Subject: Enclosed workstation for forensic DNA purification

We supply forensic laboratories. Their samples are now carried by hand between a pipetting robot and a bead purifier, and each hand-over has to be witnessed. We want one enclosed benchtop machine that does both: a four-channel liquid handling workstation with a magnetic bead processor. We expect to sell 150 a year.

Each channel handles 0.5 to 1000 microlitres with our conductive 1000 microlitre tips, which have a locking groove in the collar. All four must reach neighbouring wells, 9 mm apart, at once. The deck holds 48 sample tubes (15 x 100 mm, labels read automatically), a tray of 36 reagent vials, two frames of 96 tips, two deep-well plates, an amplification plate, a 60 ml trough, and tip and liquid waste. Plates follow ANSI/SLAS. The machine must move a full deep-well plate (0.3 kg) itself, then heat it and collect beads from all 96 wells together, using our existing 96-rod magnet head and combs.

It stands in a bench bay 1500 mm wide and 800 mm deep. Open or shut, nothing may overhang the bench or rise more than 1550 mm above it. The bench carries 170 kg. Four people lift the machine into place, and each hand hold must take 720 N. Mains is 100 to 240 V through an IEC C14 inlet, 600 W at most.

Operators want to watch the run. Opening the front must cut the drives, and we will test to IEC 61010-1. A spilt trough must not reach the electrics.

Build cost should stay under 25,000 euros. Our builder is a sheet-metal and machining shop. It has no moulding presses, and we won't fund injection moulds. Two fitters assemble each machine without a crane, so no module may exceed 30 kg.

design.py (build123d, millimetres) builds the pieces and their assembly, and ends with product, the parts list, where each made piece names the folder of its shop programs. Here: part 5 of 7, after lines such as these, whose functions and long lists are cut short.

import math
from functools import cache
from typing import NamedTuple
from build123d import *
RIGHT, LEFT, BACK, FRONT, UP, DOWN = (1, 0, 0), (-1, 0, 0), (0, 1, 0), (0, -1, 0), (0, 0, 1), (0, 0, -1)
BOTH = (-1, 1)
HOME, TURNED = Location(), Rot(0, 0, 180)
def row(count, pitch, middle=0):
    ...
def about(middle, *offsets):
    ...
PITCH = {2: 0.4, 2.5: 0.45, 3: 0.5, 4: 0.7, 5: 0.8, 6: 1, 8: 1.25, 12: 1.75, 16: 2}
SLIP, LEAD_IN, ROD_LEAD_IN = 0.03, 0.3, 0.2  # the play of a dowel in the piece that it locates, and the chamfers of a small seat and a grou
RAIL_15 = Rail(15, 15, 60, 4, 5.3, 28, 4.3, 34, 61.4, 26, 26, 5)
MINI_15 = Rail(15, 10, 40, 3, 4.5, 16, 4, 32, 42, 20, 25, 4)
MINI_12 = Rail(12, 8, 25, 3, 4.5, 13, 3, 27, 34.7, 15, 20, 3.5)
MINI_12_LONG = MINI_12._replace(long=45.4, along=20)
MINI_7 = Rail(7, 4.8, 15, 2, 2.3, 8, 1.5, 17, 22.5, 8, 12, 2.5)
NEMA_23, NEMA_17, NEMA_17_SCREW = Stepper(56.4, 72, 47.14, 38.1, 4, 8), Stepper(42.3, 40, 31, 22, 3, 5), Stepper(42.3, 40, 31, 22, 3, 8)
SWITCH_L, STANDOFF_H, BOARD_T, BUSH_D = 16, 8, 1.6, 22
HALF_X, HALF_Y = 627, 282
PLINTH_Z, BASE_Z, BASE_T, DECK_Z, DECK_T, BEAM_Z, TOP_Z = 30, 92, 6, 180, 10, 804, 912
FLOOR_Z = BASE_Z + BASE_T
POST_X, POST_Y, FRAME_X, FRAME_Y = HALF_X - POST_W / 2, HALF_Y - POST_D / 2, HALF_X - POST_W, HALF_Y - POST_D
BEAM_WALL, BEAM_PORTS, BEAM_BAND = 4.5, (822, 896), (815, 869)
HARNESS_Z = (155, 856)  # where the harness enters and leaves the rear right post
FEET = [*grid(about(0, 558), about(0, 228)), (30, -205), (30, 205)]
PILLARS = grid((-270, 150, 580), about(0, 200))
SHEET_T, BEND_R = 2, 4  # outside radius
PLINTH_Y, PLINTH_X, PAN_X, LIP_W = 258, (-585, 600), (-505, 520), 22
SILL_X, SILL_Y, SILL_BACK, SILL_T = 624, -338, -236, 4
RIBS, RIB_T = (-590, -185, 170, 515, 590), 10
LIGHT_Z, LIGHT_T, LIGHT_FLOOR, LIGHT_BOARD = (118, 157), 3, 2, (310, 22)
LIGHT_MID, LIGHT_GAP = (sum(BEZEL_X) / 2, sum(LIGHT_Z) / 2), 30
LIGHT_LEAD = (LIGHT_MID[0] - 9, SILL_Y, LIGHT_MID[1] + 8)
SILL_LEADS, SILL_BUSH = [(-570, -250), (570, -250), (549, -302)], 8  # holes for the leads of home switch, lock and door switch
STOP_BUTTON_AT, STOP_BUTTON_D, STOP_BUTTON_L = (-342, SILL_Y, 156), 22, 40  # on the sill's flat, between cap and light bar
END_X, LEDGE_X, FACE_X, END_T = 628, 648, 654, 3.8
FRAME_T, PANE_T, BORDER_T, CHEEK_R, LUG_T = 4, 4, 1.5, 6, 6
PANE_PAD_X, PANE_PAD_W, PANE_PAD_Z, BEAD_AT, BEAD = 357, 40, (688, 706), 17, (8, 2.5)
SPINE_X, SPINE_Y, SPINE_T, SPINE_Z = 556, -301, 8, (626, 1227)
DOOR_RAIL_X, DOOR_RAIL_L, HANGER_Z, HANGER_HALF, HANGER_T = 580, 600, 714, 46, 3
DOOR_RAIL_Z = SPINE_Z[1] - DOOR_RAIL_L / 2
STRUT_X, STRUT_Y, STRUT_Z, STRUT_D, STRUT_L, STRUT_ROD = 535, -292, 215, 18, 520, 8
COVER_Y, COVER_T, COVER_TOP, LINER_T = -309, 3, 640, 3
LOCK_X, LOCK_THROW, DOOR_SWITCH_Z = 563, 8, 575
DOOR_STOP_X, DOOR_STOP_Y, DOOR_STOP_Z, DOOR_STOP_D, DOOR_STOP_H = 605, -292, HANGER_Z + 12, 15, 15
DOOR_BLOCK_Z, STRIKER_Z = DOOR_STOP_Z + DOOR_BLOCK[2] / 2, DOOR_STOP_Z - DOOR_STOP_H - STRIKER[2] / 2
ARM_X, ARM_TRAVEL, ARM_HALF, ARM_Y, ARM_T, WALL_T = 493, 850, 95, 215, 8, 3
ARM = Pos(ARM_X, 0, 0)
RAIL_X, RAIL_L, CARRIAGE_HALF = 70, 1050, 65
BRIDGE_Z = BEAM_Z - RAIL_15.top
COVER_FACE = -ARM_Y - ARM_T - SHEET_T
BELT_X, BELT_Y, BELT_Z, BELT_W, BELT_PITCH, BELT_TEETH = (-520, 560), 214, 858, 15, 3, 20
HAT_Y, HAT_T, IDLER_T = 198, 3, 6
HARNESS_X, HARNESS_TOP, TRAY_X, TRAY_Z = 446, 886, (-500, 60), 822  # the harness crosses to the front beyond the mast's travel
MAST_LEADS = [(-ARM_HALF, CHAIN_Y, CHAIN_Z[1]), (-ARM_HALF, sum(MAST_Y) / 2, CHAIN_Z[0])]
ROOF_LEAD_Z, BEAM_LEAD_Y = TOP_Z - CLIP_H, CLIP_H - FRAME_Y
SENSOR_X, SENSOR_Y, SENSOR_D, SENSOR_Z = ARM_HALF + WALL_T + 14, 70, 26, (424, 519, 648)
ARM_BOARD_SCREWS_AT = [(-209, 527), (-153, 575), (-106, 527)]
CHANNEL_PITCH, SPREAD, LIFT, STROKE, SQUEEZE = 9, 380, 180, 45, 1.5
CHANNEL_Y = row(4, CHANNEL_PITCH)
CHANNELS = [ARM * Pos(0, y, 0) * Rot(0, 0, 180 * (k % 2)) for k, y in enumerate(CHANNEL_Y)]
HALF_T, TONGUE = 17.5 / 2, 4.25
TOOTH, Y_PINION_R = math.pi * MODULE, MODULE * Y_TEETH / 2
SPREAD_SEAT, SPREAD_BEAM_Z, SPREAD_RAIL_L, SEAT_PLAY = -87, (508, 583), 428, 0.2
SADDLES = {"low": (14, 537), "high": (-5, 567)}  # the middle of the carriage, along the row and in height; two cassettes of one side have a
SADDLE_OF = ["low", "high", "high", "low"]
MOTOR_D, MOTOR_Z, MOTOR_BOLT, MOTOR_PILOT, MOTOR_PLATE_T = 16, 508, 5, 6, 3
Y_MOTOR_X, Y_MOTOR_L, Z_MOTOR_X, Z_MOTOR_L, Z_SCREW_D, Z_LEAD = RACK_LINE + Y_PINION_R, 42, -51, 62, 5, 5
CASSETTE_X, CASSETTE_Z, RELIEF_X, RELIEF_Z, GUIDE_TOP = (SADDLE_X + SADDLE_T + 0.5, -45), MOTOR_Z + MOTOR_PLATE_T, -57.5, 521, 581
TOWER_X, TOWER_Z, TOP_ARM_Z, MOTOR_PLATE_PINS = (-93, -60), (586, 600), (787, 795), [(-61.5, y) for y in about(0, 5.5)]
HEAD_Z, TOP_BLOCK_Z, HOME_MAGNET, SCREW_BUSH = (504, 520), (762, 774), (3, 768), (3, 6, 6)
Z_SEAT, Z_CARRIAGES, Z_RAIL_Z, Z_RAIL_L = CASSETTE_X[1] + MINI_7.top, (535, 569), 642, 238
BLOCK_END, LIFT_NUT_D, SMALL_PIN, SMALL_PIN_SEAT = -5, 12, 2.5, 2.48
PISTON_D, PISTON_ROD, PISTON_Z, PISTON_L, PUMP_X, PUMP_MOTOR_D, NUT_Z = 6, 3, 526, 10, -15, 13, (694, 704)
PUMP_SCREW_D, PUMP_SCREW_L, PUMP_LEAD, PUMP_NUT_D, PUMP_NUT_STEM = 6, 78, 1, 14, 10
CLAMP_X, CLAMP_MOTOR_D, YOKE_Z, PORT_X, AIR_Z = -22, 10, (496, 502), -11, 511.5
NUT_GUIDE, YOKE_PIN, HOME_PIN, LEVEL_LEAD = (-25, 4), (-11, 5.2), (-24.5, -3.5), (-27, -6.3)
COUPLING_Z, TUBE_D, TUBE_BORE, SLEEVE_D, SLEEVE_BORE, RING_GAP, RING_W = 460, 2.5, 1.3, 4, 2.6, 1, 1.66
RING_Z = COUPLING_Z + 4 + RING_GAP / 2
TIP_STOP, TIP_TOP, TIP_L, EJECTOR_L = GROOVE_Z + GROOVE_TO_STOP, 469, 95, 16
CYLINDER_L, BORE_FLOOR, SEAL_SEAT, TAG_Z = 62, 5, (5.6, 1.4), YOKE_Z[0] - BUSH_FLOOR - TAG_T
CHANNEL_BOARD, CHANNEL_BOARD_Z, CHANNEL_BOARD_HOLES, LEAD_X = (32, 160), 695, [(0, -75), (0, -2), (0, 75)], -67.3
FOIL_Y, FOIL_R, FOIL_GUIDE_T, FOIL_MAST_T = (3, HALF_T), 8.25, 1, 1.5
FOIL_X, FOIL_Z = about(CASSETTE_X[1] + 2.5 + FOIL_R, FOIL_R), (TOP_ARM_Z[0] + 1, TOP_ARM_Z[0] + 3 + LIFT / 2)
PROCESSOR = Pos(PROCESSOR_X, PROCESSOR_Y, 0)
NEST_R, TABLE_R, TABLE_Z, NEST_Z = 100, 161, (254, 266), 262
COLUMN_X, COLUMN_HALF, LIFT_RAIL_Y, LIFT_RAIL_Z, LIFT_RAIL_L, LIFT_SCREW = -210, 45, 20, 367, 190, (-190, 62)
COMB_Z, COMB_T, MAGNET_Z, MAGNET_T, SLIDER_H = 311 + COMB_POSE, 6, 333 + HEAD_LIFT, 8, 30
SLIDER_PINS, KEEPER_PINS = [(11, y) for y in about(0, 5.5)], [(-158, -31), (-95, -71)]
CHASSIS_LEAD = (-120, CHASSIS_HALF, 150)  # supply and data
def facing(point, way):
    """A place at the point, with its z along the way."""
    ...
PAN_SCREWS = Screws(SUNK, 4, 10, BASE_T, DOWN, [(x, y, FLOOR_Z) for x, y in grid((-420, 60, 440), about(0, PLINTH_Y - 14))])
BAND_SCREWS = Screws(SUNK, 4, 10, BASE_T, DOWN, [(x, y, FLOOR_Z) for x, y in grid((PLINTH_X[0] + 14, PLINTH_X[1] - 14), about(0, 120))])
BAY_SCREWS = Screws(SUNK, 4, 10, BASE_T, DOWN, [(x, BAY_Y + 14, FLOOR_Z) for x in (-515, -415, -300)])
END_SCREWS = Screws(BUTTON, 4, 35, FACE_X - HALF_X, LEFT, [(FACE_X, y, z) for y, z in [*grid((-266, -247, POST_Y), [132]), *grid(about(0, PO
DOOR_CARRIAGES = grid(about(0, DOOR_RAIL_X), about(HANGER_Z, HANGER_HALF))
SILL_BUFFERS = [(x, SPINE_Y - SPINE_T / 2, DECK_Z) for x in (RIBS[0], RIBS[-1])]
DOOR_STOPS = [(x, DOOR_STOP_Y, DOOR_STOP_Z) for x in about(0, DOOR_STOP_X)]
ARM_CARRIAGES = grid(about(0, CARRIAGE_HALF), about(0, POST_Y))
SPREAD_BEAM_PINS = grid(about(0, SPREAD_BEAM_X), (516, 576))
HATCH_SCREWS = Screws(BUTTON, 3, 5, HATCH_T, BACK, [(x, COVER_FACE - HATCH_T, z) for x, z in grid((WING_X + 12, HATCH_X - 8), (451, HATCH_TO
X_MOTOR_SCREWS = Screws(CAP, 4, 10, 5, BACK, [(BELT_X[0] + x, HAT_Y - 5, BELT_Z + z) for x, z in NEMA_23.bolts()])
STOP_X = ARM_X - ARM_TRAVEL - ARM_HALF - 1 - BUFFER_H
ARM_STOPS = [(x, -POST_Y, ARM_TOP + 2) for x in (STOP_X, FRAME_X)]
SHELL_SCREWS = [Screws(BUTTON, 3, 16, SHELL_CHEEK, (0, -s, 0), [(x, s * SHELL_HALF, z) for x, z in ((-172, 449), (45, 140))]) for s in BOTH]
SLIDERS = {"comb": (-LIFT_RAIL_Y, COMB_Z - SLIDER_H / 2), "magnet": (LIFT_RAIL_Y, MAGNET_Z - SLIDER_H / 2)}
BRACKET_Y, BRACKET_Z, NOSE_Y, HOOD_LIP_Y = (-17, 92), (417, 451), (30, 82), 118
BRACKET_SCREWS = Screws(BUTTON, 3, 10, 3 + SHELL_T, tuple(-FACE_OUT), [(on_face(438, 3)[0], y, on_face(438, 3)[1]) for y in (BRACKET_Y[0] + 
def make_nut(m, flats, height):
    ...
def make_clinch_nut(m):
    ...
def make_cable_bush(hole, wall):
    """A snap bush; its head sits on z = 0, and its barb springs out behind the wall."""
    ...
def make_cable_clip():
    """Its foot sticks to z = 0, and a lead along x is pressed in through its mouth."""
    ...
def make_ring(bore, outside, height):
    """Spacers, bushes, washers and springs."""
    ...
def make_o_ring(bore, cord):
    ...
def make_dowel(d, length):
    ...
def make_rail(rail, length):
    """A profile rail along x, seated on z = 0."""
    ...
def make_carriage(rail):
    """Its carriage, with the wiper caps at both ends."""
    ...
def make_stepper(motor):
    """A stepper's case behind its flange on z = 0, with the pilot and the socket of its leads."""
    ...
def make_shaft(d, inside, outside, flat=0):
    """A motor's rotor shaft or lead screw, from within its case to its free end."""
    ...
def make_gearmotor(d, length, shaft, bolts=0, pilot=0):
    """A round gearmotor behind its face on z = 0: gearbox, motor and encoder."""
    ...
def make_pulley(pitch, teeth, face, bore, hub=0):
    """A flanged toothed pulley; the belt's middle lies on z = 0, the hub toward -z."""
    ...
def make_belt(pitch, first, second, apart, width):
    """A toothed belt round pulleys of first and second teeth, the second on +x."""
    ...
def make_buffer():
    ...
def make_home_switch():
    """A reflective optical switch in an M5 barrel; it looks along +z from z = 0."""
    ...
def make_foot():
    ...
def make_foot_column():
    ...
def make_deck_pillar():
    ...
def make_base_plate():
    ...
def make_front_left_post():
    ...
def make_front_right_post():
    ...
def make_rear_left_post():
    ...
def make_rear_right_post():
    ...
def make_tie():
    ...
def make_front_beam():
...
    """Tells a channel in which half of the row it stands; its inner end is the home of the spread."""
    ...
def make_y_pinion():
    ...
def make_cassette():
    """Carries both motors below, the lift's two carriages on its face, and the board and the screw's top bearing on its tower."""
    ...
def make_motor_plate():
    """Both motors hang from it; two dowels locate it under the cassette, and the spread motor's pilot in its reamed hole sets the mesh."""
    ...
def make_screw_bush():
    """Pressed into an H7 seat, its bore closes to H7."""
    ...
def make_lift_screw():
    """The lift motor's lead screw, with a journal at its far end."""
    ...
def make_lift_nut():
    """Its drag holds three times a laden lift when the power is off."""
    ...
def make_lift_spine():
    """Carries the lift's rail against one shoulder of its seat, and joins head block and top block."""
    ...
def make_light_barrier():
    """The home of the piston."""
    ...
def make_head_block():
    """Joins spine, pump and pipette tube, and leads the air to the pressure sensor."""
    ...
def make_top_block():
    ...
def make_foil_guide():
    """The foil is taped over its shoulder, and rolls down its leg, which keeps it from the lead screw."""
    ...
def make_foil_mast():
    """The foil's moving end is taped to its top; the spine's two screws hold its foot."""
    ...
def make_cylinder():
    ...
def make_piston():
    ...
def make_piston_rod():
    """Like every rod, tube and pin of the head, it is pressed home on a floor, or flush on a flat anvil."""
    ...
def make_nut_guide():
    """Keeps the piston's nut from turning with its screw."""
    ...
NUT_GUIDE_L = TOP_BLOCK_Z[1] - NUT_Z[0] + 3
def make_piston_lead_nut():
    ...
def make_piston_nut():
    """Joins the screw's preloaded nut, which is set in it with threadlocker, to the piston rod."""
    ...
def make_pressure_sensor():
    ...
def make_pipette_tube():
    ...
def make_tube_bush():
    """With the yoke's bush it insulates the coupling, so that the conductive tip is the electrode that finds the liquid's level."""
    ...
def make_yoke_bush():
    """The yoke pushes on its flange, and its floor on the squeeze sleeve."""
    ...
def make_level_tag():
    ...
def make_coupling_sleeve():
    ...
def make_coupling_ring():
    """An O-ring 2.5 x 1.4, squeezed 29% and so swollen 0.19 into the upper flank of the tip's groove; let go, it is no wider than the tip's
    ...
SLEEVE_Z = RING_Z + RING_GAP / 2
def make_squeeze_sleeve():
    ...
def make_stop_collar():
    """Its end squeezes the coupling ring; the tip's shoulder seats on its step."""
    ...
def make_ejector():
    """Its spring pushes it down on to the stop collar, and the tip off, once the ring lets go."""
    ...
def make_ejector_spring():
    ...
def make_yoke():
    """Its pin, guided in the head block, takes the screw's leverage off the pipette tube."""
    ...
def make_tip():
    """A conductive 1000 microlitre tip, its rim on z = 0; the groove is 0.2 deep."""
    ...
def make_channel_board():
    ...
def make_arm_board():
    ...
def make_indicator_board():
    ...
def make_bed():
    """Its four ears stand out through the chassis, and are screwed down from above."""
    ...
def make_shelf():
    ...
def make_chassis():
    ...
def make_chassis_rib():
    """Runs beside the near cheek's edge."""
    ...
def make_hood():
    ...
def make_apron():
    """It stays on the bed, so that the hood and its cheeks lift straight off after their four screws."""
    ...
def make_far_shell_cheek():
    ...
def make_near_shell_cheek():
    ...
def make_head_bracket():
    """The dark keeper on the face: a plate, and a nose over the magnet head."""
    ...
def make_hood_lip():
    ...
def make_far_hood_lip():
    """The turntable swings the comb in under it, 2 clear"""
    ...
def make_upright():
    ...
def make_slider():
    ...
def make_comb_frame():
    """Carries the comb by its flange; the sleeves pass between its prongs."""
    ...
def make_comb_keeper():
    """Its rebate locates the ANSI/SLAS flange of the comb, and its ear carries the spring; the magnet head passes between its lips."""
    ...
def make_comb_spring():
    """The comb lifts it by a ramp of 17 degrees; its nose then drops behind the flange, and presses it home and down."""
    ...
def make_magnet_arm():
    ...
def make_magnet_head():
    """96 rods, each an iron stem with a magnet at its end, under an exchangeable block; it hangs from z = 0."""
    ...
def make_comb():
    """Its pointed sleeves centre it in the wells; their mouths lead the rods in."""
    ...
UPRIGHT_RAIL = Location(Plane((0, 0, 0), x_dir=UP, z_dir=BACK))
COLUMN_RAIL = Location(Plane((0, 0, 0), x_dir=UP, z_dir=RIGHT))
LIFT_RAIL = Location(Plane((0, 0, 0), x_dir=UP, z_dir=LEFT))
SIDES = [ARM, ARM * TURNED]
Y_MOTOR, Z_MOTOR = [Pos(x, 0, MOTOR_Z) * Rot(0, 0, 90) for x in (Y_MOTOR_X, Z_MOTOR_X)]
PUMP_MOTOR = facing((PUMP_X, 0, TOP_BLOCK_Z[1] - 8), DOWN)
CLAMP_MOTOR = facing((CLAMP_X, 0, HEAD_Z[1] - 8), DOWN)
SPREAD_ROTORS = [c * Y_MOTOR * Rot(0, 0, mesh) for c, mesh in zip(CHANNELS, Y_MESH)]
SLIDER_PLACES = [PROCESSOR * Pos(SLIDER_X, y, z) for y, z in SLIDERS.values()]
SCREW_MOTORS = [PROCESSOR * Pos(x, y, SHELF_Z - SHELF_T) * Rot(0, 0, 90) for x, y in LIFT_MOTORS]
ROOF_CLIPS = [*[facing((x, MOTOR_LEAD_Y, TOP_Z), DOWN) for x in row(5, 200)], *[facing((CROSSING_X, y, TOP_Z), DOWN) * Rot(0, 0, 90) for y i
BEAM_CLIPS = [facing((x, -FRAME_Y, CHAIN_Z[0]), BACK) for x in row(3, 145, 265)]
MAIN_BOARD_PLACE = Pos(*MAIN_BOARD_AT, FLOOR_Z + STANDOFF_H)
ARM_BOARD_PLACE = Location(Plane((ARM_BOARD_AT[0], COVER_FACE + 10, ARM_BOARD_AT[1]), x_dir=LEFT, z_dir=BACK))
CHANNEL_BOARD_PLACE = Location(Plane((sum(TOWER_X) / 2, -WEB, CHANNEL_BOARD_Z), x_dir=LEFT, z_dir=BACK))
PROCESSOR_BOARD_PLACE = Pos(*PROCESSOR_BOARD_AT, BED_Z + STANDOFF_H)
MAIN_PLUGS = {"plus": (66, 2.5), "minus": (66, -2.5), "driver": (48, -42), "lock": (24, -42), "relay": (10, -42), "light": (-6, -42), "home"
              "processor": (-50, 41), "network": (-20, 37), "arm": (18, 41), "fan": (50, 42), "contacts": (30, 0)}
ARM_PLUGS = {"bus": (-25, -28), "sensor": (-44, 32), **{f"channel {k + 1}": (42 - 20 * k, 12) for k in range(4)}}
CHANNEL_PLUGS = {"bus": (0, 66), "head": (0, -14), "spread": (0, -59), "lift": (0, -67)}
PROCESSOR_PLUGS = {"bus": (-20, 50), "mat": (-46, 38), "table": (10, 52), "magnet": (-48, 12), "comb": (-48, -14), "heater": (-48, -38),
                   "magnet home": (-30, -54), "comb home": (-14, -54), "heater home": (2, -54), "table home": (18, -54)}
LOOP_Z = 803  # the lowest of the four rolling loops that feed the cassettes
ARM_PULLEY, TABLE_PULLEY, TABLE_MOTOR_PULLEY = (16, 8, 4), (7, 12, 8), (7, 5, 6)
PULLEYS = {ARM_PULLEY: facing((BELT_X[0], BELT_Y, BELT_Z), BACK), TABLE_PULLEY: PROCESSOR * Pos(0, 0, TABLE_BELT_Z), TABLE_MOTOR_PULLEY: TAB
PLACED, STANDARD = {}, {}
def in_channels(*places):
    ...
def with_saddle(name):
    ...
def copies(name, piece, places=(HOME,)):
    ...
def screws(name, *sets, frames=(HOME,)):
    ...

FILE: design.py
def saddle_screws(name, sets):
    """Screws whose place in a channel goes with its saddle."""
    return screws(name, *[sets[saddle]._replace(heads=[spot(c, head) for head in sets[saddle].heads], way=heading(c, sets[saddle].way)) for c, saddle in zip(CHANNELS, SADDLE_OF)])


# ---------------------------------------------------------------- what the pieces are

AL, EXTRUDED, SHEET_AL = "aluminium 6061-T6", "aluminium 6063-T6", "aluminium 5052-H32"
STEEL, SHEET_STEEL, STAINLESS, RAIL_STEEL = "mild steel S235", "steel DC01", "stainless steel 303", "bearing steel"
BRASS, BRONZE, ACETAL, SHEET_STAINLESS, SPRING_STRIP = "brass C360", "phosphor bronze", "acetal (POM)", "stainless steel 304", "stainless spring steel 301"
TAUPE, PLINTH_PAINT, ARM_PAINT, WHITE = "#97938a paint", "#585e69 paint", "#a9aaa5 paint", "#eeeeec plastic"
BLACK, GREY_METAL, PALE_METAL = "black anodised", "#77787a paint", "#aab2b8 paint"

DOOR_GUIDE = "profile rail and carriage miniature 15, standard, 600 long, 4.61 kN"
ARM_GUIDE = "profile rail and carriage 15, standard, 1050 long, 11.4 kN"
LIFT_GUIDE = "profile rail and carriage miniature 12, standard, 190 long, 2.84 kN"
SPREAD_GUIDE = "profile rail and carriage miniature 12, long, light preload, 428 long, 3.72 kN"
CHANNEL_GUIDE = "profile rail and carriage miniature 7, standard, light preload, 238 long, 0.98 kN"
STRUT = "friction gas spring 8/18, stroke 450, 55 N, 25 N of friction, threaded ends M6"
LOCK = "solenoid bolt 24 V 6 W with monitoring contact, stroke 8, spring return, nose M12 x 1"
DOOR_SWITCH = "coded proximity safety switch 24 V, two contacts, switches at 10"
STOP_BUTTON = "latching stop button 22, red head 30, front sealed to IP65, twist to release, two positive-opening contacts, with panel nut M22 x 1"
BUFFER = "rubber buffer 16 x 8 with stud M4 x 10"
FOAM_TAPE = "double-sided acrylic foam tape 19 x 1.1, black"
SWITCH = "reflective optical switch M5, 5 to 24 V"
IDLER = "toothed idler HTD 3M, 20 teeth, on two ball bearings and a stud M5"
ARM_MOTOR = "NEMA 23 stepper motor with encoder, 24 V 3 A, D shaft 8, 1.2 N m"
SPREAD_MOTOR = "geared DC motor 16 x 42 with encoder and pilot 6, 24 V 0.25 A, 14:1, 0.07 N m, 0.12 at its peak"
LIFT_MOTOR = "geared DC motor 16 x 62 with encoder, lead screw 5 x 5, 287 long, and preloaded nut, 24 V 0.7 A, 4.4:1, 0.046 N m, 0.086 at its peak"
PISTON_MOTOR = "geared DC motor 13 x 46 with encoder, lead screw 6 x 1, 78 long, and preloaded nut, 24 V 0.15 A, 0.03 N m"
TIP_MOTOR = "geared DC motor 10 x 30 with encoder and screw M3, 24 V 0.1 A, 0.025 N m"
HEAD_MOTOR = "lead screw stepper motor 17 x 40, Tr8 x 8, 275 long, with nut, 1.7 A, 90 N, detent torque 0.02 N m"
HEATER_MOTOR = "lead screw stepper motor 17 x 40, Tr8 x 2, 50 long, with nut, 1.7 A, 200 N"
TURN_MOTOR = "NEMA 17 stepper motor, 42 x 40, 1.7 A, D shaft 5, 0.42 N m"
STANDOFF = "hexagon standoff M3 x 8, male and female"
DEEP_WELL = "96 deep-well plate, V bottoms, ANSI/SLAS footprint"


def made(folder, material, finish, **more):
    return {"folder": folder, "material": material, "finish": finish, **more}


def bought(name, material, finish, grams, **more):
    return {"bought": name, "material": material, "finish": finish, "grams": grams, **more}


def male(d, start, end, pitch=None):
    return {"male": True, "d": d, "pitch": pitch or PITCH[d], "from": start, "to": end}


def female(d, start, end, pitch=None):
    return {**male(d, start, end, pitch), "male": False}


def carriage_threads(rail):
    return [female(rail.m, (x, y, rail.top), (x, y, rail.top - rail.deep)) for x, y in rail.bolts()]


def hub_thread(face, bore, hub):
    return [female(3, (bore / 2 + 5, 0, -(face + hub) / 2 - 1), (bore / 2, 0, -(face + hub) / 2 - 1))]


def stepper_threads(motor):
    return [female(motor.m, (x, y, 0), (x, y, -5)) for x, y in motor.bolts()]


STANDOFF_THREADS = [male(3, (0, 0, 0), (0, 0, -5)), female(3, (0, 0, STANDOFF_H), (0, 0, STANDOFF_H - 6))]
MOTOR_THREADS = [female(2, (x, 0, 0), (x, 0, -4)) for x in about(0, MOTOR_BOLT)]

# ---------------------------------------------------------------- bodies, steps and leads

def every(*names):
    """The copies that pieces or single copies name."""
    return [copy for name in names for copy in ([f"{name}-{k + 1}" for k in range(len(PLACED[name]))] if name in PLACED else [name])]


def of(channel, *names):
    """The copies of these pieces in one channel."""
    return [copy for name in names for share in [len(PLACED[name]) // len(CHANNELS)] for copy in every(name)[channel * share:(channel + 1) * share]]


def triple(vector):
    return [round(v, 3) + 0 for v in Vector(vector)]


def spot(place, point=(0, 0, 0)):
    return triple((place * Pos(point)).position)


def heading(place, way=UP):
    return triple((place * Pos(way)).position - place.position)


def put(way, travel, *names):
    return [{"put": every(name) if isinstance(name, str) else name, "from": triple(way), "travel": travel} for name in names]


def along(*names, travel=80, way=UP):
    """Steps that bring each copy in along its own axis, those that lie alike together."""
    steps = []
    for name in names:
        alike = {}
        for copy in every(name) if isinstance(name, str) else name:
            piece, number = copy.rsplit("-", 1)
            alike.setdefault(tuple(heading(PLACED[piece][int(number) - 1], way)), []).append(copy)
        steps += [{"put": together, "from": list(axis), "travel": travel} for axis, together in alike.items()]
    return steps


def group(name, first, *steps):
    return {"group": name, "steps": [{"put": every(first) if isinstance(first, str) else first}, *steps]}


def nutted(name, sheet, nuts):
    """A sheet with its clinch nuts pressed in."""
    return group(name, sheet, *along(nuts, travel=10))


def joint(name, kind, on, at, axis, **more):
    return {"name": name, "type": kind, "on": on, "moves": name, "at": triple(at), "axis": triple(axis), **more}


def pairs(how, first, second):
    """A join of each copy of the first piece to the copy of the second that it lies in."""
    ones, others = every(first), every(second)
    return [[one, others[k * len(others) // len(ones)], how] for k, one in enumerate(ones)]


def run(body, *points, place=HOME):
    return [(body, (place * Pos(point)).position) for point in points]


def cable(d, colour, *runs, radius=None):
    """A cable through the corners of its runs, each rounded to the radius, or to a little over three diameters."""
    corners = [corner for part in runs for corner in part]
    ways = [(b - a).normalized() for (_, a), (_, b) in zip(corners, corners[1:])]
    through = [(*corners[0], ways[0])]
    for (body, corner), into, onward in zip(corners[1:], ways, ways[1:]):
        leg = (radius or 3.2 * d) * math.tan(math.radians(into.get_angle(onward)) / 2)
        through += [(body, corner - into * leg, into), (body, corner + onward * leg, onward)] if leg > 0.01 else [(body, corner, into)]
    through.append((*corners[-1], ways[-1]))
    return {"d": d, "finish": f"{colour} rubber", "through": [[body, triple(point), triple(way)] for body, point, way in through]}


def plug(place, at, rise=0):
    """Where a lead enters a board's socket, or a point so far above it."""
    return spot(place, (*at, BOARD_T + rise))

def saddle_of(k):
    return f"{SADDLE_OF[k].title()} saddle-{SADDLE_OF[:k + 1].count(SADDLE_OF[k])}"


def channel_bodies(k):
    # The ejector slides on the squeeze sleeve, and the tip falls when the clamp opens
    n = k + 1
    return {
        f"spread {n}": [saddle_of(k), *of(k, "Spread carriage", "Saddle screw", "Cassette screw", "Cassette", "Screw bush", "Motor plate", "Motor plate pin", "Motor plate screw", "Spread motor",
                                          "Lift motor", "Channel motor screw", "Channel carriage", "Channel carriage screw", "Channel board", "Channel board screw", "Foil guide", "Foil guide screw")],
        f"spread rotor {n}": of(k, "Spread shaft", "Spread pinion"),
        f"lift {n}": of(k, "Head block", "Top block", "Lift spine", "Channel rail", "Channel rail screw", "Spine foot screw", "Spine top screw", "Foil mast", "Lift nut", "Home magnet", "Light barrier",
                        "Air plug", "Pressure sensor", "Pump cylinder", "Cylinder ring", "Nut guide", "Piston motor", "Piston set screw", "Clamp motor", "Clamp set screw",
                        "Tube bush", "Pipette tube", "Coupling sleeve", "Coupling ring", "Tip"),
        f"lift rotor {n}": of(k, "Lift lead screw"),
        f"piston {n}": of(k, "Piston", "Piston ring", "Piston rod", "Piston nut", "Piston lead nut", "Home pin"),
        f"piston rotor {n}": of(k, "Piston screw"),
        f"tip clamp {n}": of(k, "Yoke", "Yoke pin", "Yoke bush", "Level tag", "Squeeze sleeve", "Stop collar", "Ejector", "Ejector spring"),
        f"clamp rotor {n}": of(k, "Clamp screw")}


def channel_joints(k):
    # Channels share one row and can't pass each other: each has its whole spread only when those ahead of it move too
    n, c = k + 1, CHANNELS[k]
    return [
        joint(f"spread {n}", "slide", "arm", spot(c, (SPREAD_SEAT, *SADDLES[SADDLE_OF[k]])), BACK, range=about(0, SPREAD / 2)),
        joint(f"spread rotor {n}", "hinge", f"spread {n}", spot(c * Y_MOTOR), (0, 0, (-1) ** k)),
        joint(f"lift {n}", "slide", f"spread {n}", spot(c, (Z_SEAT, 0, sum(Z_CARRIAGES) / 2)), UP, range=[-LIFT, 0]),
        joint(f"lift rotor {n}", "hinge", f"spread {n}", spot(c * Z_MOTOR), DOWN),
        joint(f"piston {n}", "slide", f"lift {n}", spot(c, (0, 0, PISTON_Z)), UP, range=[0, STROKE]),
        joint(f"piston rotor {n}", "hinge", f"lift {n}", spot(c * PUMP_MOTOR), DOWN),
        joint(f"tip clamp {n}", "slide", f"lift {n}", spot(c, (0, 0, SLEEVE_Z)), UP, range=[0, SQUEEZE]),
        joint(f"clamp rotor {n}", "hinge", f"lift {n}", spot(c * CLAMP_MOTOR), DOWN)]


def channel_couples(k):
    n = k + 1
    return [
        {"follows": f"spread rotor {n}", "drive": f"spread {n}", "ratio": math.degrees(1 / Y_PINION_R), "between": [f"Spread pinion-{n}", f"Rack-{k % 2 + 1}"]},
        {"follows": f"lift rotor {n}", "drive": f"lift {n}", "ratio": 360 / Z_LEAD, "between": of(k, "Lift lead screw", "Lift nut"), "unit": True},
        {"follows": f"piston rotor {n}", "drive": f"piston {n}", "ratio": 360 / PUMP_LEAD, "between": of(k, "Piston screw", "Piston lead nut"), "unit": True},
        {"follows": f"clamp rotor {n}", "drive": f"tip clamp {n}", "ratio": 360 / PITCH[3], "between": of(k, "Clamp screw", "Yoke")}]


def channel_drives(k):
    n = k + 1
    return [
        {"joint": f"spread {n}", "by": of(k, "Spread motor", "Spread shaft"), "rated": 15, "peak": 30, "speed": 300},
        {"joint": f"lift {n}", "by": of(k, "Lift motor", "Lift lead screw"), "rated": 32, "peak": 60, "speed": 200},
        {"joint": f"piston {n}", "by": of(k, "Piston motor", "Piston screw"), "rated": 20, "peak": 40, "speed": 18},
        {"joint": f"tip clamp {n}", "by": of(k, "Clamp motor", "Clamp screw"), "rated": 40, "peak": 60, "speed": 2}]


def channel_steps(k):
    n, c = k + 1, CHANNELS[k]
    inward, outward, board_side = heading(c, RIGHT), heading(c, LEFT), heading(c, BACK)
    return [
        group(f"plunger {n}", of(k, "Piston rod"), *put(DOWN, 20, of(k, "Piston")), {"put": of(k, "Piston ring"), "in_place": "opened"}, *put(UP, 20, of(k, "Piston nut"), of(k, "Piston lead nut")), *put(DOWN, 20, of(k, "Home pin"))),
        group(f"yoke {n}", of(k, "Yoke"), *put(DOWN, 20, of(k, "Yoke bush")), *put(UP, 20, of(k, "Yoke pin"))),
        group(f"coupling {n}", of(k, "Squeeze sleeve"), *put(DOWN, 20, of(k, "Stop collar")), *put(UP, 60, of(k, "Ejector"), of(k, "Ejector spring"), of(k, "Level tag"), [f"@yoke {n}"])),
        group(f"cylinder {n}", of(k, "Pump cylinder"), {"put": of(k, "Cylinder ring"), "in_place": "opened"}),
        group(f"head {n}", of(k, "Head block"), *put(DOWN, 20, of(k, "Tube bush"))),
        group(f"top {n}", of(k, "Top block"), *put(DOWN, 20, of(k, "Nut guide")), *put(outward, 10, of(k, "Home magnet")), *put(UP, 20, of(k, "Lift nut"))),
        group(f"slide {n}", of(k, "Lift spine"), *put(outward, 20, of(k, "Channel rail")), *along(of(k, "Channel rail screw"), travel=20), *put(DOWN, 80, of(k, "Channel carriage")),
              *put(inward, 20, of(k, "Light barrier"))),
        group(f"pipette {n}", of(k, "Pipette tube"), *put(DOWN, 20, of(k, "Coupling sleeve")), *put(UP, 70, of(k, "Coupling ring"), [f"@coupling {n}"]),
              *put(UP, 30, [f"@head {n}"]), *put(inward, 20, of(k, "Air plug")), *put(UP, 40, of(k, "Pressure sensor"), [f"@cylinder {n}"], of(k, "Clamp motor", "Clamp screw")),
              *along(of(k, "Clamp set screw"), travel=20), *put(outward, 30, [f"@slide {n}"]), *along(of(k, "Spine foot screw"), travel=70),
              *put(UP, 90, [f"@plunger {n}"], [f"@top {n}"], of(k, "Foil mast"), of(k, "Spine top screw"), of(k, "Piston motor", "Piston screw")), *along(of(k, "Piston set screw"), travel=20)),
        group(f"drive {n}", of(k, "Motor plate"), *put(DOWN, 20, of(k, "Spread motor", "Spread shaft")), *put(DOWN, 300, of(k, "Lift motor", "Lift lead screw")),
              *put(UP, 30, of(k, "Channel motor screw"), of(k, "Spread pinion"))),
        group(f"channel {n}", of(k, "Cassette"), *put(UP, 20, of(k, "Screw bush")), *put(DOWN, 20, of(k, "Motor plate pin")), *put(board_side, 30, of(k, "Channel board"), of(k, "Channel board screw")),
              *put(inward, 40, [f"@pipette {n}"]), *along(of(k, "Channel carriage screw"), travel=40), *put(DOWN, 300, [f"@drive {n}"]), *along(of(k, "Motor plate screw")),
              *put(UP, 120, of(k, "Foil guide")), *along(of(k, "Foil guide screw"), travel=20))]


def bank_steps(side):
    """A spread beam with its rails, its rack and its two channels."""
    inward, ks = heading(SIDES[side], RIGHT), sorted(range(side, len(CHANNELS), 2), key=SADDLE_OF.__getitem__)

    def half(name):
        return every(name)[side * len(PLACED[name]) // 2:][:len(PLACED[name]) // 2]

    return group(f"bank {side + 1}", half("Spread beam"), *put(inward, 30, half("Spread rail"), half("Rack")), *along(half("Spread rail screw"), half("Rack screw")),
                 *[step for k in ks for step in (*put(BACK, 260, of(k, "Spread carriage")), *put(inward, 30, [saddle_of(k)], of(k, "Saddle screw")))],
                 *[step for k in ks for step in (*put(inward, 60, [f"@channel {k + 1}"]), *along(of(k, "Cassette screw"), travel=30))])


def channel_cables(k):
    n, c = k + 1, CHANNELS[k]
    cassette, head, top, wall = f"spread {n}", f"lift {n}", TOP_BLOCK_Z[1], -ARM_HALF - WALL_T - 3
    (outer, inner), (lead_x, lead_y), edge, barrier = TOWER_X, LEVEL_LEAD, HALF_T - 0.9, NUT_Z[0] - 10.5
    socket = {name: spot(CHANNEL_BOARD_PLACE, (*at, BOARD_T)) for name, at in CHANNEL_PLUGS.items()}

    def leave(name, y, *more):
        x, _, z = socket[name]
        return run(cassette, socket[name], (x, y, z), *more, place=c)

    def to_motor(name, y, x, length):
        low = MOTOR_Z - length
        return cable(1, "red", leave(name, y, (LEAD_X, y, socket[name][2] - 10), (LEAD_X, y, low - 6), (x, y - 3, low - 6), (x, y - 3, low)))

    x, y, z = plug(ARM_BOARD_PLACE, ARM_PLUGS[f"channel {n}"])
    foil_y, shoulder, crest = sum(FOIL_Y) / 2, TOP_ARM_Z[1] + FOIL_GUIDE_T + 1, FOIL_Z[1] + 8
    foil = cable(1, "#d8c9a0", leave("head", 7.3, (outer + 11, 7.3, socket["head"][2] + 12), (outer + 11, 7.3, shoulder), (FOIL_X[0], foil_y, shoulder), (FOIL_X[0], foil_y, FOIL_Z[0])))
    over_mast = cable(1, "#d8c9a0", run(head, (FOIL_X[1], foil_y, FOIL_Z[1]), (FOIL_X[1], foil_y, crest), (PUMP_X - 4, foil_y, crest), (PUMP_X - 4, foil_y, crest - 8),
                                       (FOIL_X[1] + 3, foil_y, crest - 20), (FOIL_X[1] + 3, foil_y, top + 56), (PUMP_X - 4, 3, top + 46), (PUMP_X - 4, 3, top + 38), place=c))
    bus, loop, over, fold = -200 + 3 * k, LOOP_Z + 3 * k, LOOP_Z + 22 + 2 * k, SPREAD / 4 + 10
    side, level = (-wall, BRIDGE_Z + 1 + k) if k % 2 else (wall, 640 + 3 * k)
    round_masts = [(wall, bus, level), (wall, -ARM_Y - 13, level), (side, -ARM_Y - 13, level)] if k % 2 else []  # the right row's leads cross on the front bridge
    return [
        cable(1, "#d8c9a0", run("arm", (x, y, z), (x, bus, z), (x, bus, 640 + 3 * k), (wall, bus, 640 + 3 * k), *round_masts, (side, CHANNEL_Y[k], level), (side, CHANNEL_Y[k], over), place=ARM),
              run("arm", (outer + 2, 0, over), (outer + 2, 25, loop), (outer + 2, fold, loop), place=c),
              run(cassette, (inner - 6, fold, loop), (inner - 6, 4, loop), (outer + 6, 4, loop), (outer + 6, 4, socket["bus"][2] + 8), place=c), leave("bus", 4)[::-1]),
        to_motor("spread", 7.5, Y_MOTOR_X, Y_MOTOR_L), to_motor("lift", 5.5, Z_MOTOR_X, Z_MOTOR_L),
        # Two 8-way foils, one in the other; between guide and mast 118 of them hang free, in a loop that keeps this length over the whole lift
        {**foil, "through": foil["through"] + over_mast["through"]},
        cable(1, "red", run(head, (PUMP_X, -3, top + 38), (PUMP_X, -3, top + 44), (lead_x, -edge, top + 44), (lead_x, -edge, barrier - 5), (lead_x, HOME_PIN[1], barrier - 5), (lead_x, HOME_PIN[1], barrier), place=c)),
        cable(1, "red", run(head, (*HOME_PIN, barrier), (*HOME_PIN, barrier - 5), (HOME_PIN[0], -edge, barrier - 12),
                            (HOME_PIN[0], -edge, HEAD_Z[1] + 34), (CLAMP_X - 2, -2, HEAD_Z[1] + 28), (CLAMP_X - 2, -2, HEAD_Z[1] + 22), place=c)),
        cable(1, "grey", run(head, (CLAMP_X, 0, HEAD_Z[1] + 22), (CLAMP_X, 0, HEAD_Z[1] + 30), (PORT_X, 0, HEAD_Z[1] + 30), (PORT_X, 0, HEAD_Z[1] + 9), place=c)),
        cable(0.8, "white", run(f"tip clamp {n}", (-8, 0, TAG_Z), (-13, lead_y, TAG_Z - 2), place=c),
              run(head, (lead_x, lead_y, TAG_Z - 2), (lead_x, lead_y, HEAD_Z[1] + 30), (CLAMP_X - 3, 1, HEAD_Z[1] + 30), (CLAMP_X - 3, 1, HEAD_Z[1] + 22), place=c))]


def from_main(name, high, *points):
    x, y, z = plug(MAIN_BOARD_PLACE, MAIN_PLUGS[name])
    return run("frame", (x, y, z), (x, y, high), *[(x if a is None else a, y if b is None else b, high if c is None else c) for a, b, c in points])


def from_processor(name, high, *points):
    x, y, z = plug(PROCESSOR_BOARD_PLACE, PROCESSOR_PLUGS[name])
    return run("frame", (x, y, z), (x, y, high), *[(x if a is None else a, y if b is None else b, high if c is None else c) for a, b, c in points], place=PROCESSOR)


def harness(y, x, z):
    """The way up the rear right post and along the rear beam, out under the roof."""
    return [(540, 215, HARNESS_Z[0]), (565, y, HARNESS_Z[0]), (POST_X, y, HARNESS_Z[0]), (POST_X, y, HARNESS_Z[1]), (x + 110, y, HARNESS_Z[1]), (x + 50, y, z - 4), (x, y, z - 4), (x, 225, z), (x, 190, ROOF_LEAD_Z)]


def each_channel(name, value):
    return {f"{name} {k + 1}": value for k in range(len(CHANNELS))}


if __name__ == "__main__":
    assembly = Compound(children=[
        *copies("Base plate", make_base_plate()),  # Base plate
        *copies("Foot column", make_foot_column(), [Pos(x, y, PLINTH_Z + SHEET_T) for x, y in FEET]),  # Foot column
        *copies("Foot", make_foot(), [Pos(x, y, 0) for x, y in FEET]),  # Foot
        *copies("Deck pillar", make_deck_pillar(), [Pos(x, y, FLOOR_Z) for x, y in PILLARS]),  # Deck pillar
        *copies("Front left post", make_front_left_post()),  # Front left post
        *copies("Front right post", make_front_right_post()),  # Front right post
        *copies("Rear left post", make_rear_left_post()),  # Rear left post
        *copies("Rear right post", make_rear_right_post()),  # Rear right post
        *copies("Tie", make_tie(), [HOME, TURNED]),  # Tie
        *copies("Front beam", make_front_beam()),  # Front beam
        *copies("Rear beam", make_rear_beam()),  # Rear beam
        *copies("Rail cover", make_rail_cover()),  # Rail cover
        *copies("Frame bush", make_cable_bush(BUSH_D, BEAM_WALL), [facing((HARNESS_X, FRAME_Y, HARNESS_TOP), FRONT), facing((FRAME_X, POST_Y, HARNESS_Z[0]), LEFT)]),  # Frame bush
        *copies("Plinth pan", make_plinth_pan()),  # Plinth pan
        *copies("Plinth end", make_plinth_end(), [HOME, Pos(sum(PLINTH_X), 0, 0) * TURNED]),  # Plinth end
        *copies("Bay cover", make_bay_cover()),  # Bay cover
        *copies("Pan nut", make_clinch_nut(4), PAN_SCREWS.nuts(behind=SHEET_T)),  # Pan nut
        *copies("Plinth nut", make_clinch_nut(4), BAND_SCREWS.nuts(behind=SHEET_T)),  # Plinth nut
        *copies("Bay nut", make_clinch_nut(4), BAY_SCREWS.nuts(behind=SHEET_T)),  # Bay nut
        *copies("Sill rib", make_sill_rib(), [Pos(x - RIBS[1], 0, 0) for x in RIBS[1:4]]),  # Sill rib
        *copies("Corner rib", make_corner_rib(), [Pos(x - RIBS[-1], 0, 0) for x in (RIBS[0], RIBS[-1])]),  # Corner rib
        *copies("Strut rib", make_strut_rib(), [Pos(-2 * STRUT_X, 0, 0), HOME]),  # Strut rib
        *copies("Sill", make_sill()),  # Sill
        *copies("Sill bush", make_cable_bush(SILL_BUSH, SILL_T), [*[Pos(x, y, DECK_Z) for x, y in SILL_LEADS], facing(LIGHT_LEAD, BACK) * Pos(0, 0, SILL_T)]),  # Sill bush
        *copies("Sill end", make_sill_end(), [Pos(SILL_T - 2 * SILL_X, 0, 0), HOME]),  # Sill end
        *copies("Sill cap", make_sill_cap()),  # Sill cap
        *copies("Sill lip", make_sill_lip()),  # Sill lip
        *copies("Stop button", make_stop_button(), [facing(STOP_BUTTON_AT, FRONT)]),  # Stop button
        *copies("Stop button nut", make_nut(STOP_BUTTON_D, 27, 4), [facing(Vector(STOP_BUTTON_AT) + Vector(0, SILL_T, 0), BACK)]),  # Stop button nut
        *copies("Light bezel", make_light_bezel()),  # Light bezel
        *copies("Diffuser", make_diffuser()),  # Diffuser
        *copies("Indicator board", make_indicator_board(), [facing((x, SILL_Y - LIGHT_FLOOR, LIGHT_MID[1]), FRONT) * turn for x, turn in zip(row(2, LIGHT_BOARD[0] + LIGHT_GAP, LIGHT_MID[0]), (HOME, TURNED))]),  # Indicator board
        *copies("End panel", make_end_panel(), [HOME, TURNED]),  # End panel
        *copies("End trim", make_end_trim(), [HOME, TURNED]),  # End trim
        *copies("End closer", make_end_closer(), [side * end for side in (HOME, TURNED) for end in (HOME, Pos(2 * END_X + LINER_T, 0, 0) * TURNED)]),  # End closer
        *copies("End window", make_end_window(), [HOME, TURNED]),  # End window
        *copies("End cover", make_end_cover(), [TURNED]),  # End cover
        *copies("End grip", make_end_grip(), [HOME, TURNED]),  # End grip
        *copies("Grip bracket", make_grip_bracket(), [HOME, TURNED]),  # Grip bracket
        *copies("Panel spacer", make_ring(4.3, 10, FACE_X - END_T - HALF_X), [side * facing((HALF_X, y, z), RIGHT) for side in (HOME, TURNED) for _, y, z in END_SCREWS.heads]),  # Panel spacer
        *copies("Roof", make_roof()),  # Roof
        *copies("Back", make_back()),  # Back
        *copies("Back pane", make_back_pane()),  # Back pane
        *copies("Right liner", make_right_liner()),  # Right liner
        *copies("Left liner", make_left_liner()),  # Left liner
        *copies("Rear liner", make_rear_liner()),  # Rear liner
        *copies("Right strut cover", make_right_strut_cover()),  # Right strut cover
        *copies("Cover plate", make_cover_plate()),  # Cover plate
        *copies("Left strut cover", make_left_strut_cover()),  # Left strut cover
        *copies("Door switch", make_door_switch()),  # Door switch
        *copies("Door key", make_door_key()),  # Door key
        *copies("Hanger", make_hanger(), [HOME, Pos(0, 0, 2 * HANGER_Z) * Rot(0, 180, 0)]),  # Hanger
        *copies("Door carriage", make_carriage(MINI_15), [Pos(x, SPINE_Y, z) * UPRIGHT_RAIL for x, z in DOOR_CARRIAGES]),  # Door carriage
        *copies("Strut tube", make_strut_tube(), [Pos(x, STRUT_Y, STRUT_Z) for x in about(0, STRUT_X)]),  # Strut tube
        *copies("Lock", make_lock(), [facing((LOCK_X, -HALF_Y, HANGER_Z), FRONT)]),  # Lock
        *copies("Lock bolt", make_lock_bolt(), [facing((LOCK_X, -HALF_Y, HANGER_Z), FRONT)]),  # Lock bolt
        *copies("Lock nut", make_nut(12, 14, 2), [facing((LOCK_X, -HALF_Y - HANGER_T, HANGER_Z), FRONT)]),  # Lock nut
        *copies("Buffer", make_buffer(), [*[Pos(p) for p in SILL_BUFFERS], facing(ARM_STOPS[0], RIGHT), facing(ARM_STOPS[1], LEFT)]),  # Buffer
        *copies("Door frame", make_door_frame()),  # Door frame
        *copies("Door pane", make_door_pane()),  # Door pane
        *copies("Door border", make_door_border()),  # Door border
        *copies("Frame tape", make_frame_tape()),  # Frame tape
        *copies("Border tape", make_border_tape()),  # Border tape
        *copies("Pane pad", make_pane_pad(), [Pos(-2 * PANE_PAD_X, 0, 0), HOME]),  # Pane pad
        *copies("Door bead", make_door_bead()),  # Door bead
        *copies("Door grip", make_door_grip()),  # Door grip
        *copies("Right cheek", make_right_cheek()),  # Right cheek
        *copies("Left cheek", make_left_cheek()),  # Left cheek
        *copies("Right spine", make_right_spine()),  # Right spine
        *copies("Left spine", make_left_spine()),  # Left spine
        *copies("Door rail", make_rail(MINI_15, DOOR_RAIL_L), [Pos(x, SPINE_Y, DOOR_RAIL_Z) * UPRIGHT_RAIL for x in about(0, DOOR_RAIL_X)]),  # Door rail
        *copies("Strut lug", make_strut_lug(), [Pos(0, 0, SPINE_Z[1]), Pos(0, 0, SPINE_Z[1] + LUG_T) * Rot(0, 180, 0)]),  # Strut lug
        *copies("Strut rod", make_strut_rod(), [Pos(x, STRUT_Y, SPINE_Z[1]) for x in about(0, STRUT_X)]),  # Strut rod
        *copies("Door stop", make_door_stop(), [facing(p, DOWN) for p in DOOR_STOPS]),  # Door stop
        *copies("Door block", make_door_block(), [Pos(0, 0, 2 * DOOR_BLOCK_Z) * Rot(0, 180, 0), HOME]),  # Door block
        *copies("Door striker", make_door_striker(), [Pos(-2 * DOOR_STOP_X, 0, 0), HOME]),  # Door striker
        *copies("Switch stay", make_switch_stay()),  # Switch stay
        *copies("Arm rail", make_rail(RAIL_15, RAIL_L), [Pos(RAIL_X, y, BEAM_Z) * Rot(180, 0, 0) for y in about(0, POST_Y)]),  # Arm rail
        *copies("Motor hat", make_motor_hat()),  # Motor hat
        *copies("Hat nut", make_clinch_nut(4), X_MOTOR_SCREWS.nuts(behind=HAT_T)),  # Hat nut
        *copies("Arm motor", make_stepper(NEMA_23), [facing((BELT_X[0], HAT_Y, BELT_Z), BACK)]),  # Arm motor
        *copies("Arm motor shaft", make_shaft(8, 50, 26, 23), [facing((BELT_X[0], HAT_Y, BELT_Z), BACK)]),  # Arm motor shaft
        *copies("Arm pulley", make_pulley(BELT_PITCH, BELT_TEETH, *ARM_PULLEY), [PULLEYS[ARM_PULLEY]]),  # Arm pulley
        *copies("Idler plate", make_idler_plate()),  # Idler plate
        *copies("Idler stud", make_idler_stud(), [facing((BELT_X[1], FRAME_Y - IDLER_T, BELT_Z), FRONT)]),  # Idler stud
        *copies("Idler", make_pulley(BELT_PITCH, BELT_TEETH, 16, 8), [facing((BELT_X[1], BELT_Y, BELT_Z), BACK)]),  # Idler
        *copies("Arm belt", make_belt(BELT_PITCH, BELT_TEETH, BELT_TEETH, BELT_X[1] - BELT_X[0], BELT_W), [facing((BELT_X[0], BELT_Y, BELT_Z), BACK)]),  # Arm belt
        *copies("Stop block", make_stop_block()),  # Stop block
        *copies("Chain tray", make_chain_tray()),  # Chain tray
        *copies("Cable clip", make_cable_clip(), ROOF_CLIPS + BEAM_CLIPS),  # Cable clip
        *copies("Home switch", make_home_switch(), [facing((STOP_X + 4, -POST_Y, BEAM_Z - 24), RIGHT)]),  # Home switch
        *copies("Arm carriage", make_carriage(RAIL_15), [ARM * Pos(x, y, BEAM_Z) * Rot(180, 0, 0) for x, y in ARM_CARRIAGES]),  # Arm carriage
        *copies("Bridge", make_bridge(), [ARM * TURNED, ARM]),  # Bridge
        *copies("Front plate", make_front_plate(), [ARM]),  # Front plate
        *copies("Rear plate", make_rear_plate(), [ARM]),  # Rear plate
        *copies("Left wall", make_left_wall(), [ARM]),  # Left wall
        *copies("Mast bush", make_cable_bush(14, WALL_T), [ARM * facing(p, RIGHT) for p in MAST_LEADS]),  # Mast bush
        *copies("Right wall", make_right_wall(), [ARM]),  # Right wall
        *copies("Belt dog", make_belt_dog(), [ARM]),  # Belt dog
        *copies("Belt jaw", make_belt_jaw(), [ARM]),  # Belt jaw
        *copies("Spread beam", make_spread_beam(), SIDES),  # Spread beam
        *copies("Spread beam pin", make_dowel(3, 16), [ARM * facing((x, end * (ARM_Y - 8), z), (0, end, 0)) for end in BOTH for x, z in SPREAD_BEAM_PINS]),  # Spread beam pin
        *copies("Spread rail", make_rail(MINI_12, SPREAD_RAIL_L), [side * facing((SPREAD_SEAT, 0, z), RIGHT) for side in SIDES for _, z in SADDLES.values()]),  # Spread rail
        *copies("Rack", make_rack(), SIDES),  # Rack
        *copies("Home strip", make_home_strip(), SIDES),  # Home strip
        *copies("Sensor block", make_sensor_block(), [ARM]),  # Sensor block
        *copies("Sensor hood", make_sensor_hood(), [ARM]),  # Sensor hood
        *copies("Labware sensor", make_labware_sensor(), [ARM * Pos(SENSOR_X, SENSOR_Y, SENSOR_Z[2])]),  # Labware sensor
        *copies("Arm cover", make_arm_cover(), [ARM]),  # Arm cover
        *copies("Hatch nut", make_clinch_nut(3), HATCH_SCREWS.nuts(ARM, SHEET_T)),  # Hatch nut
        *copies("Arm hatch", make_arm_hatch(), [ARM]),  # Arm hatch

        *copies("Arm plate", make_arm_plate(), [ARM]),  # Arm plate
        *copies("Board post", make_board_post(), [ARM * facing((x, COVER_FACE, z), BACK) for x, z in ARM_BOARD_SCREWS_AT]),  # Board post
        *copies("Arm board", make_arm_board(), [ARM * ARM_BOARD_PLACE]),  # Arm board
        *copies("Spread carriage", make_carriage(MINI_12_LONG), [c * facing((SPREAD_SEAT, *SADDLES[name]), RIGHT) for c, name in zip(CHANNELS, SADDLE_OF)]),  # Spread carriage
        *copies("Low saddle", make_low_saddle(), with_saddle("low")),  # Low saddle
        *copies("High saddle", make_high_saddle(), with_saddle("high")),  # High saddle
        *copies("Cassette", make_cassette(), CHANNELS),  # Cassette
        *copies("Screw bush", make_screw_bush(), in_channels(Pos(Z_MOTOR_X, 0, TOP_ARM_Z[1] - SCREW_BUSH[2]))),  # Screw bush
        *copies("Motor plate", make_motor_plate(), CHANNELS),  # Motor plate
        *copies("Motor plate pin", make_dowel(SMALL_PIN, 8), in_channels(*[Pos(x, y, MOTOR_Z) for x, y in MOTOR_PLATE_PINS])),  # Motor plate pin
        *copies("Spread motor", make_gearmotor(MOTOR_D, Y_MOTOR_L, 3, MOTOR_BOLT, MOTOR_PILOT - SLIP), in_channels(Y_MOTOR)),  # Spread motor
        *copies("Spread shaft", make_shaft(3, 6, 10.5, 5.5), SPREAD_ROTORS),  # Spread shaft
        *copies("Spread pinion", make_y_pinion(), [rotor * Pos(0, 0, 5.5) for rotor in SPREAD_ROTORS]),  # Spread pinion
        *copies("Lift motor", make_gearmotor(MOTOR_D, Z_MOTOR_L, Z_SCREW_D, MOTOR_BOLT), in_channels(Z_MOTOR)),  # Lift motor
        *copies("Lift lead screw", make_lift_screw(), in_channels(Z_MOTOR)),  # Lift lead screw
        *copies("Lift nut", make_lift_nut(), in_channels(Pos(Z_MOTOR_X, 0, TOP_BLOCK_Z[1]))),  # Lift nut
        *copies("Channel board", make_channel_board(), in_channels(CHANNEL_BOARD_PLACE)),  # Channel board
        *copies("Channel carriage", make_carriage(MINI_7), in_channels(*[Pos(Z_SEAT, 0, z) * LIFT_RAIL for z in Z_CARRIAGES])),  # Channel carriage
        *copies("Channel rail", make_rail(MINI_7, Z_RAIL_L), in_channels(Pos(Z_SEAT, 0, Z_RAIL_Z) * LIFT_RAIL)),  # Channel rail
        *copies("Lift spine", make_lift_spine(), CHANNELS),  # Lift spine
        *copies("Light barrier", make_light_barrier(), CHANNELS),  # Light barrier
        *copies("Head block", make_head_block(), CHANNELS),  # Head block
        *copies("Top block", make_top_block(), CHANNELS),  # Top block
        *copies("Foil guide", make_foil_guide(), CHANNELS),  # Foil guide
        *copies("Foil mast", make_foil_mast(), CHANNELS),  # Foil mast
        *copies("Home magnet", make_ring(0, 3, 2), in_channels(facing((RELIEF_X, *HOME_MAGNET), RIGHT))),  # Home magnet
        *copies("Home pin", make_dowel(SMALL_PIN, 16), in_channels(Pos(*HOME_PIN, NUT_Z[1] - 16))),  # Home pin
        *copies("Air plug", make_dowel(2, 2), in_channels(facing((TONGUE, 0, AIR_Z), LEFT))),  # Air plug
        *copies("Pressure sensor", make_pressure_sensor(), in_channels(Pos(PORT_X, 0, HEAD_Z[1]))),  # Pressure sensor
        *copies("Pump cylinder", make_cylinder(), in_channels(Pos(0, 0, HEAD_Z[1]))),  # Pump cylinder
        *copies("Cylinder ring", make_o_ring(4, 1), in_channels(Pos(0, 0, HEAD_Z[1] - SEAL_SEAT[1] / 2))),  # Cylinder ring
        *copies("Piston", make_piston(), in_channels(Pos(0, 0, PISTON_Z))),  # Piston
        *copies("Piston ring", make_o_ring(4, 1), in_channels(Pos(0, 0, PISTON_Z + 2.15))),  # Piston ring
        *copies("Piston rod", make_piston_rod(), in_channels(Pos(0, 0, PISTON_Z + PISTON_L - 4))),  # Piston rod
        *copies("Piston nut", make_piston_nut(), CHANNELS),  # Piston nut
        *copies("Piston lead nut", make_piston_lead_nut(), in_channels(Pos(PUMP_X, 0, NUT_Z[1]))),  # Piston lead nut
        *copies("Nut guide", make_nut_guide(), in_channels(Pos(*NUT_GUIDE, TOP_BLOCK_Z[1] - NUT_GUIDE_L))),  # Nut guide
        *copies("Piston motor", make_gearmotor(PUMP_MOTOR_D - 0.05, 46, PUMP_SCREW_D), in_channels(PUMP_MOTOR)),  # Piston motor
        *copies("Piston screw", make_shaft(PUMP_SCREW_D, 6, PUMP_SCREW_L), in_channels(PUMP_MOTOR)),  # Piston screw
        *copies("Clamp motor", make_gearmotor(CLAMP_MOTOR_D, 30, 3), in_channels(CLAMP_MOTOR)),  # Clamp motor
        *copies("Clamp screw", make_shaft(3, 6, 17), in_channels(CLAMP_MOTOR)),  # Clamp screw
        *copies("Tube bush", make_tube_bush(), in_channels(Pos(0, 0, HEAD_Z[0]))),  # Tube bush
        *copies("Pipette tube", make_pipette_tube(), in_channels(Pos(0, 0, COUPLING_Z))),  # Pipette tube
        *copies("Coupling sleeve", make_coupling_sleeve(), in_channels(Pos(0, 0, COUPLING_Z))),  # Coupling sleeve
        *copies("Coupling ring", make_coupling_ring(), in_channels(Pos(0, 0, RING_Z))),  # Coupling ring
        *copies("Squeeze sleeve", make_squeeze_sleeve(), in_channels(Pos(0, 0, SLEEVE_Z))),  # Squeeze sleeve
        *copies("Stop collar", make_stop_collar(), in_channels(Pos(0, 0, SLEEVE_Z))),  # Stop collar
        *copies("Yoke", make_yoke(), CHANNELS),  # Yoke
        *copies("Yoke bush", make_yoke_bush(), in_channels(Pos(0, 0, YOKE_Z[0]))),  # Yoke bush
        *copies("Level tag", make_level_tag(), in_channels(Pos(0, 0, TAG_Z))),  # Level tag
        *copies("Yoke pin", make_dowel(4, 20), in_channels(Pos(*YOKE_PIN, YOKE_Z[0]))),  # Yoke pin
        *copies("Ejector", make_ejector(), in_channels(Pos(0, 0, TIP_TOP))),  # Ejector
        *copies("Ejector spring", make_ejector_spring(), in_channels(Pos(0, 0, TIP_TOP + EJECTOR_L))),  # Ejector spring
        *copies("Tip", make_tip(), in_channels(Pos(0, 0, TIP_TOP))),  # Tip
        *copies("Bed", make_bed(), [PROCESSOR]),  # Bed
        *copies("Shelf", make_shelf(), [PROCESSOR]),  # Shelf
        *copies("Chassis", make_chassis(), [PROCESSOR]),  # Chassis
        *copies("Chassis rib", make_chassis_rib(), [PROCESSOR]),  # Chassis rib
        *copies("Shell nut", make_clinch_nut(3), [nut for s in SHELL_SCREWS for nut in s.nuts(PROCESSOR, SHEET_T)]),  # Shell nut
        *copies("Hood", make_hood(), [PROCESSOR]),  # Hood
        *copies("Apron", make_apron(), [PROCESSOR]),  # Apron
        *copies("Near shell cheek", make_near_shell_cheek(), [PROCESSOR]),  # Near shell cheek
        *copies("Far shell cheek", make_far_shell_cheek(), [PROCESSOR]),  # Far shell cheek
        *copies("Head bracket", make_head_bracket(), [PROCESSOR]),  # Head bracket
        *copies("Hood lip", make_hood_lip(), [PROCESSOR * Pos(0, -HOOD_LIP_Y, 0)]),  # Hood lip
        *copies("Far hood lip", make_far_hood_lip(), [PROCESSOR * Pos(0, HOOD_LIP_Y, 0)]),  # Far hood lip
        *copies("Bracket nut", make_nut(3, 5.5, 2.4), BRACKET_SCREWS.nuts(PROCESSOR)),  # Bracket nut
        *copies("Chassis bush", make_cable_bush(BUSH_D, SHEET_T), [PROCESSOR * facing(CHASSIS_LEAD, BACK)]),  # Chassis bush
        *copies("Upright", make_upright(), [PROCESSOR]),  # Upright
        *copies("Lift rail", make_rail(MINI_12, LIFT_RAIL_L), [PROCESSOR * Pos(COLUMN_X, y, LIFT_RAIL_Z) * COLUMN_RAIL for y in about(0, LIFT_RAIL_Y)]),  # Lift rail
        *copies("Lift carriage", make_carriage(MINI_12), [PROCESSOR * Pos(COLUMN_X, y, z) * COLUMN_RAIL for y, z in SLIDERS.values()]),  # Lift carriage
        *copies("Slider", make_slider(), SLIDER_PLACES),  # Slider
        *copies("Slider pin", make_dowel(3, 8), [place * Pos(x, y, SLIDER_H / 2 - 4) for place in SLIDER_PLACES for x, y in SLIDER_PINS]),  # Slider pin
        *copies("Comb frame", make_comb_frame(), [PROCESSOR]),  # Comb frame
        *copies("Comb keeper", make_comb_keeper(), [PROCESSOR]),  # Comb keeper
        *copies("Keeper pin", make_dowel(3, 12), [PROCESSOR * Pos(x, y, COMB_Z) for x, y in KEEPER_PINS]),  # Keeper pin
        *copies("Comb spring", make_comb_spring(), [PROCESSOR]),  # Comb spring
        *copies("Magnet arm", make_magnet_arm(), [PROCESSOR]),  # Magnet arm
        *copies("Comb", make_comb(), [PROCESSOR * Pos(-NEST_R, 0, COMB_Z + COMB_T)]),  # Comb
        *copies("Magnet head", make_magnet_head(), [PROCESSOR * Pos(-NEST_R, 0, MAGNET_Z)]),  # Magnet head
        *copies("Head motor", make_stepper(NEMA_17_SCREW), SCREW_MOTORS[:2]),  # Head motor
        *copies("Head lead screw", make_shaft(8, 30, 275), SCREW_MOTORS[:2]),  # Head lead screw
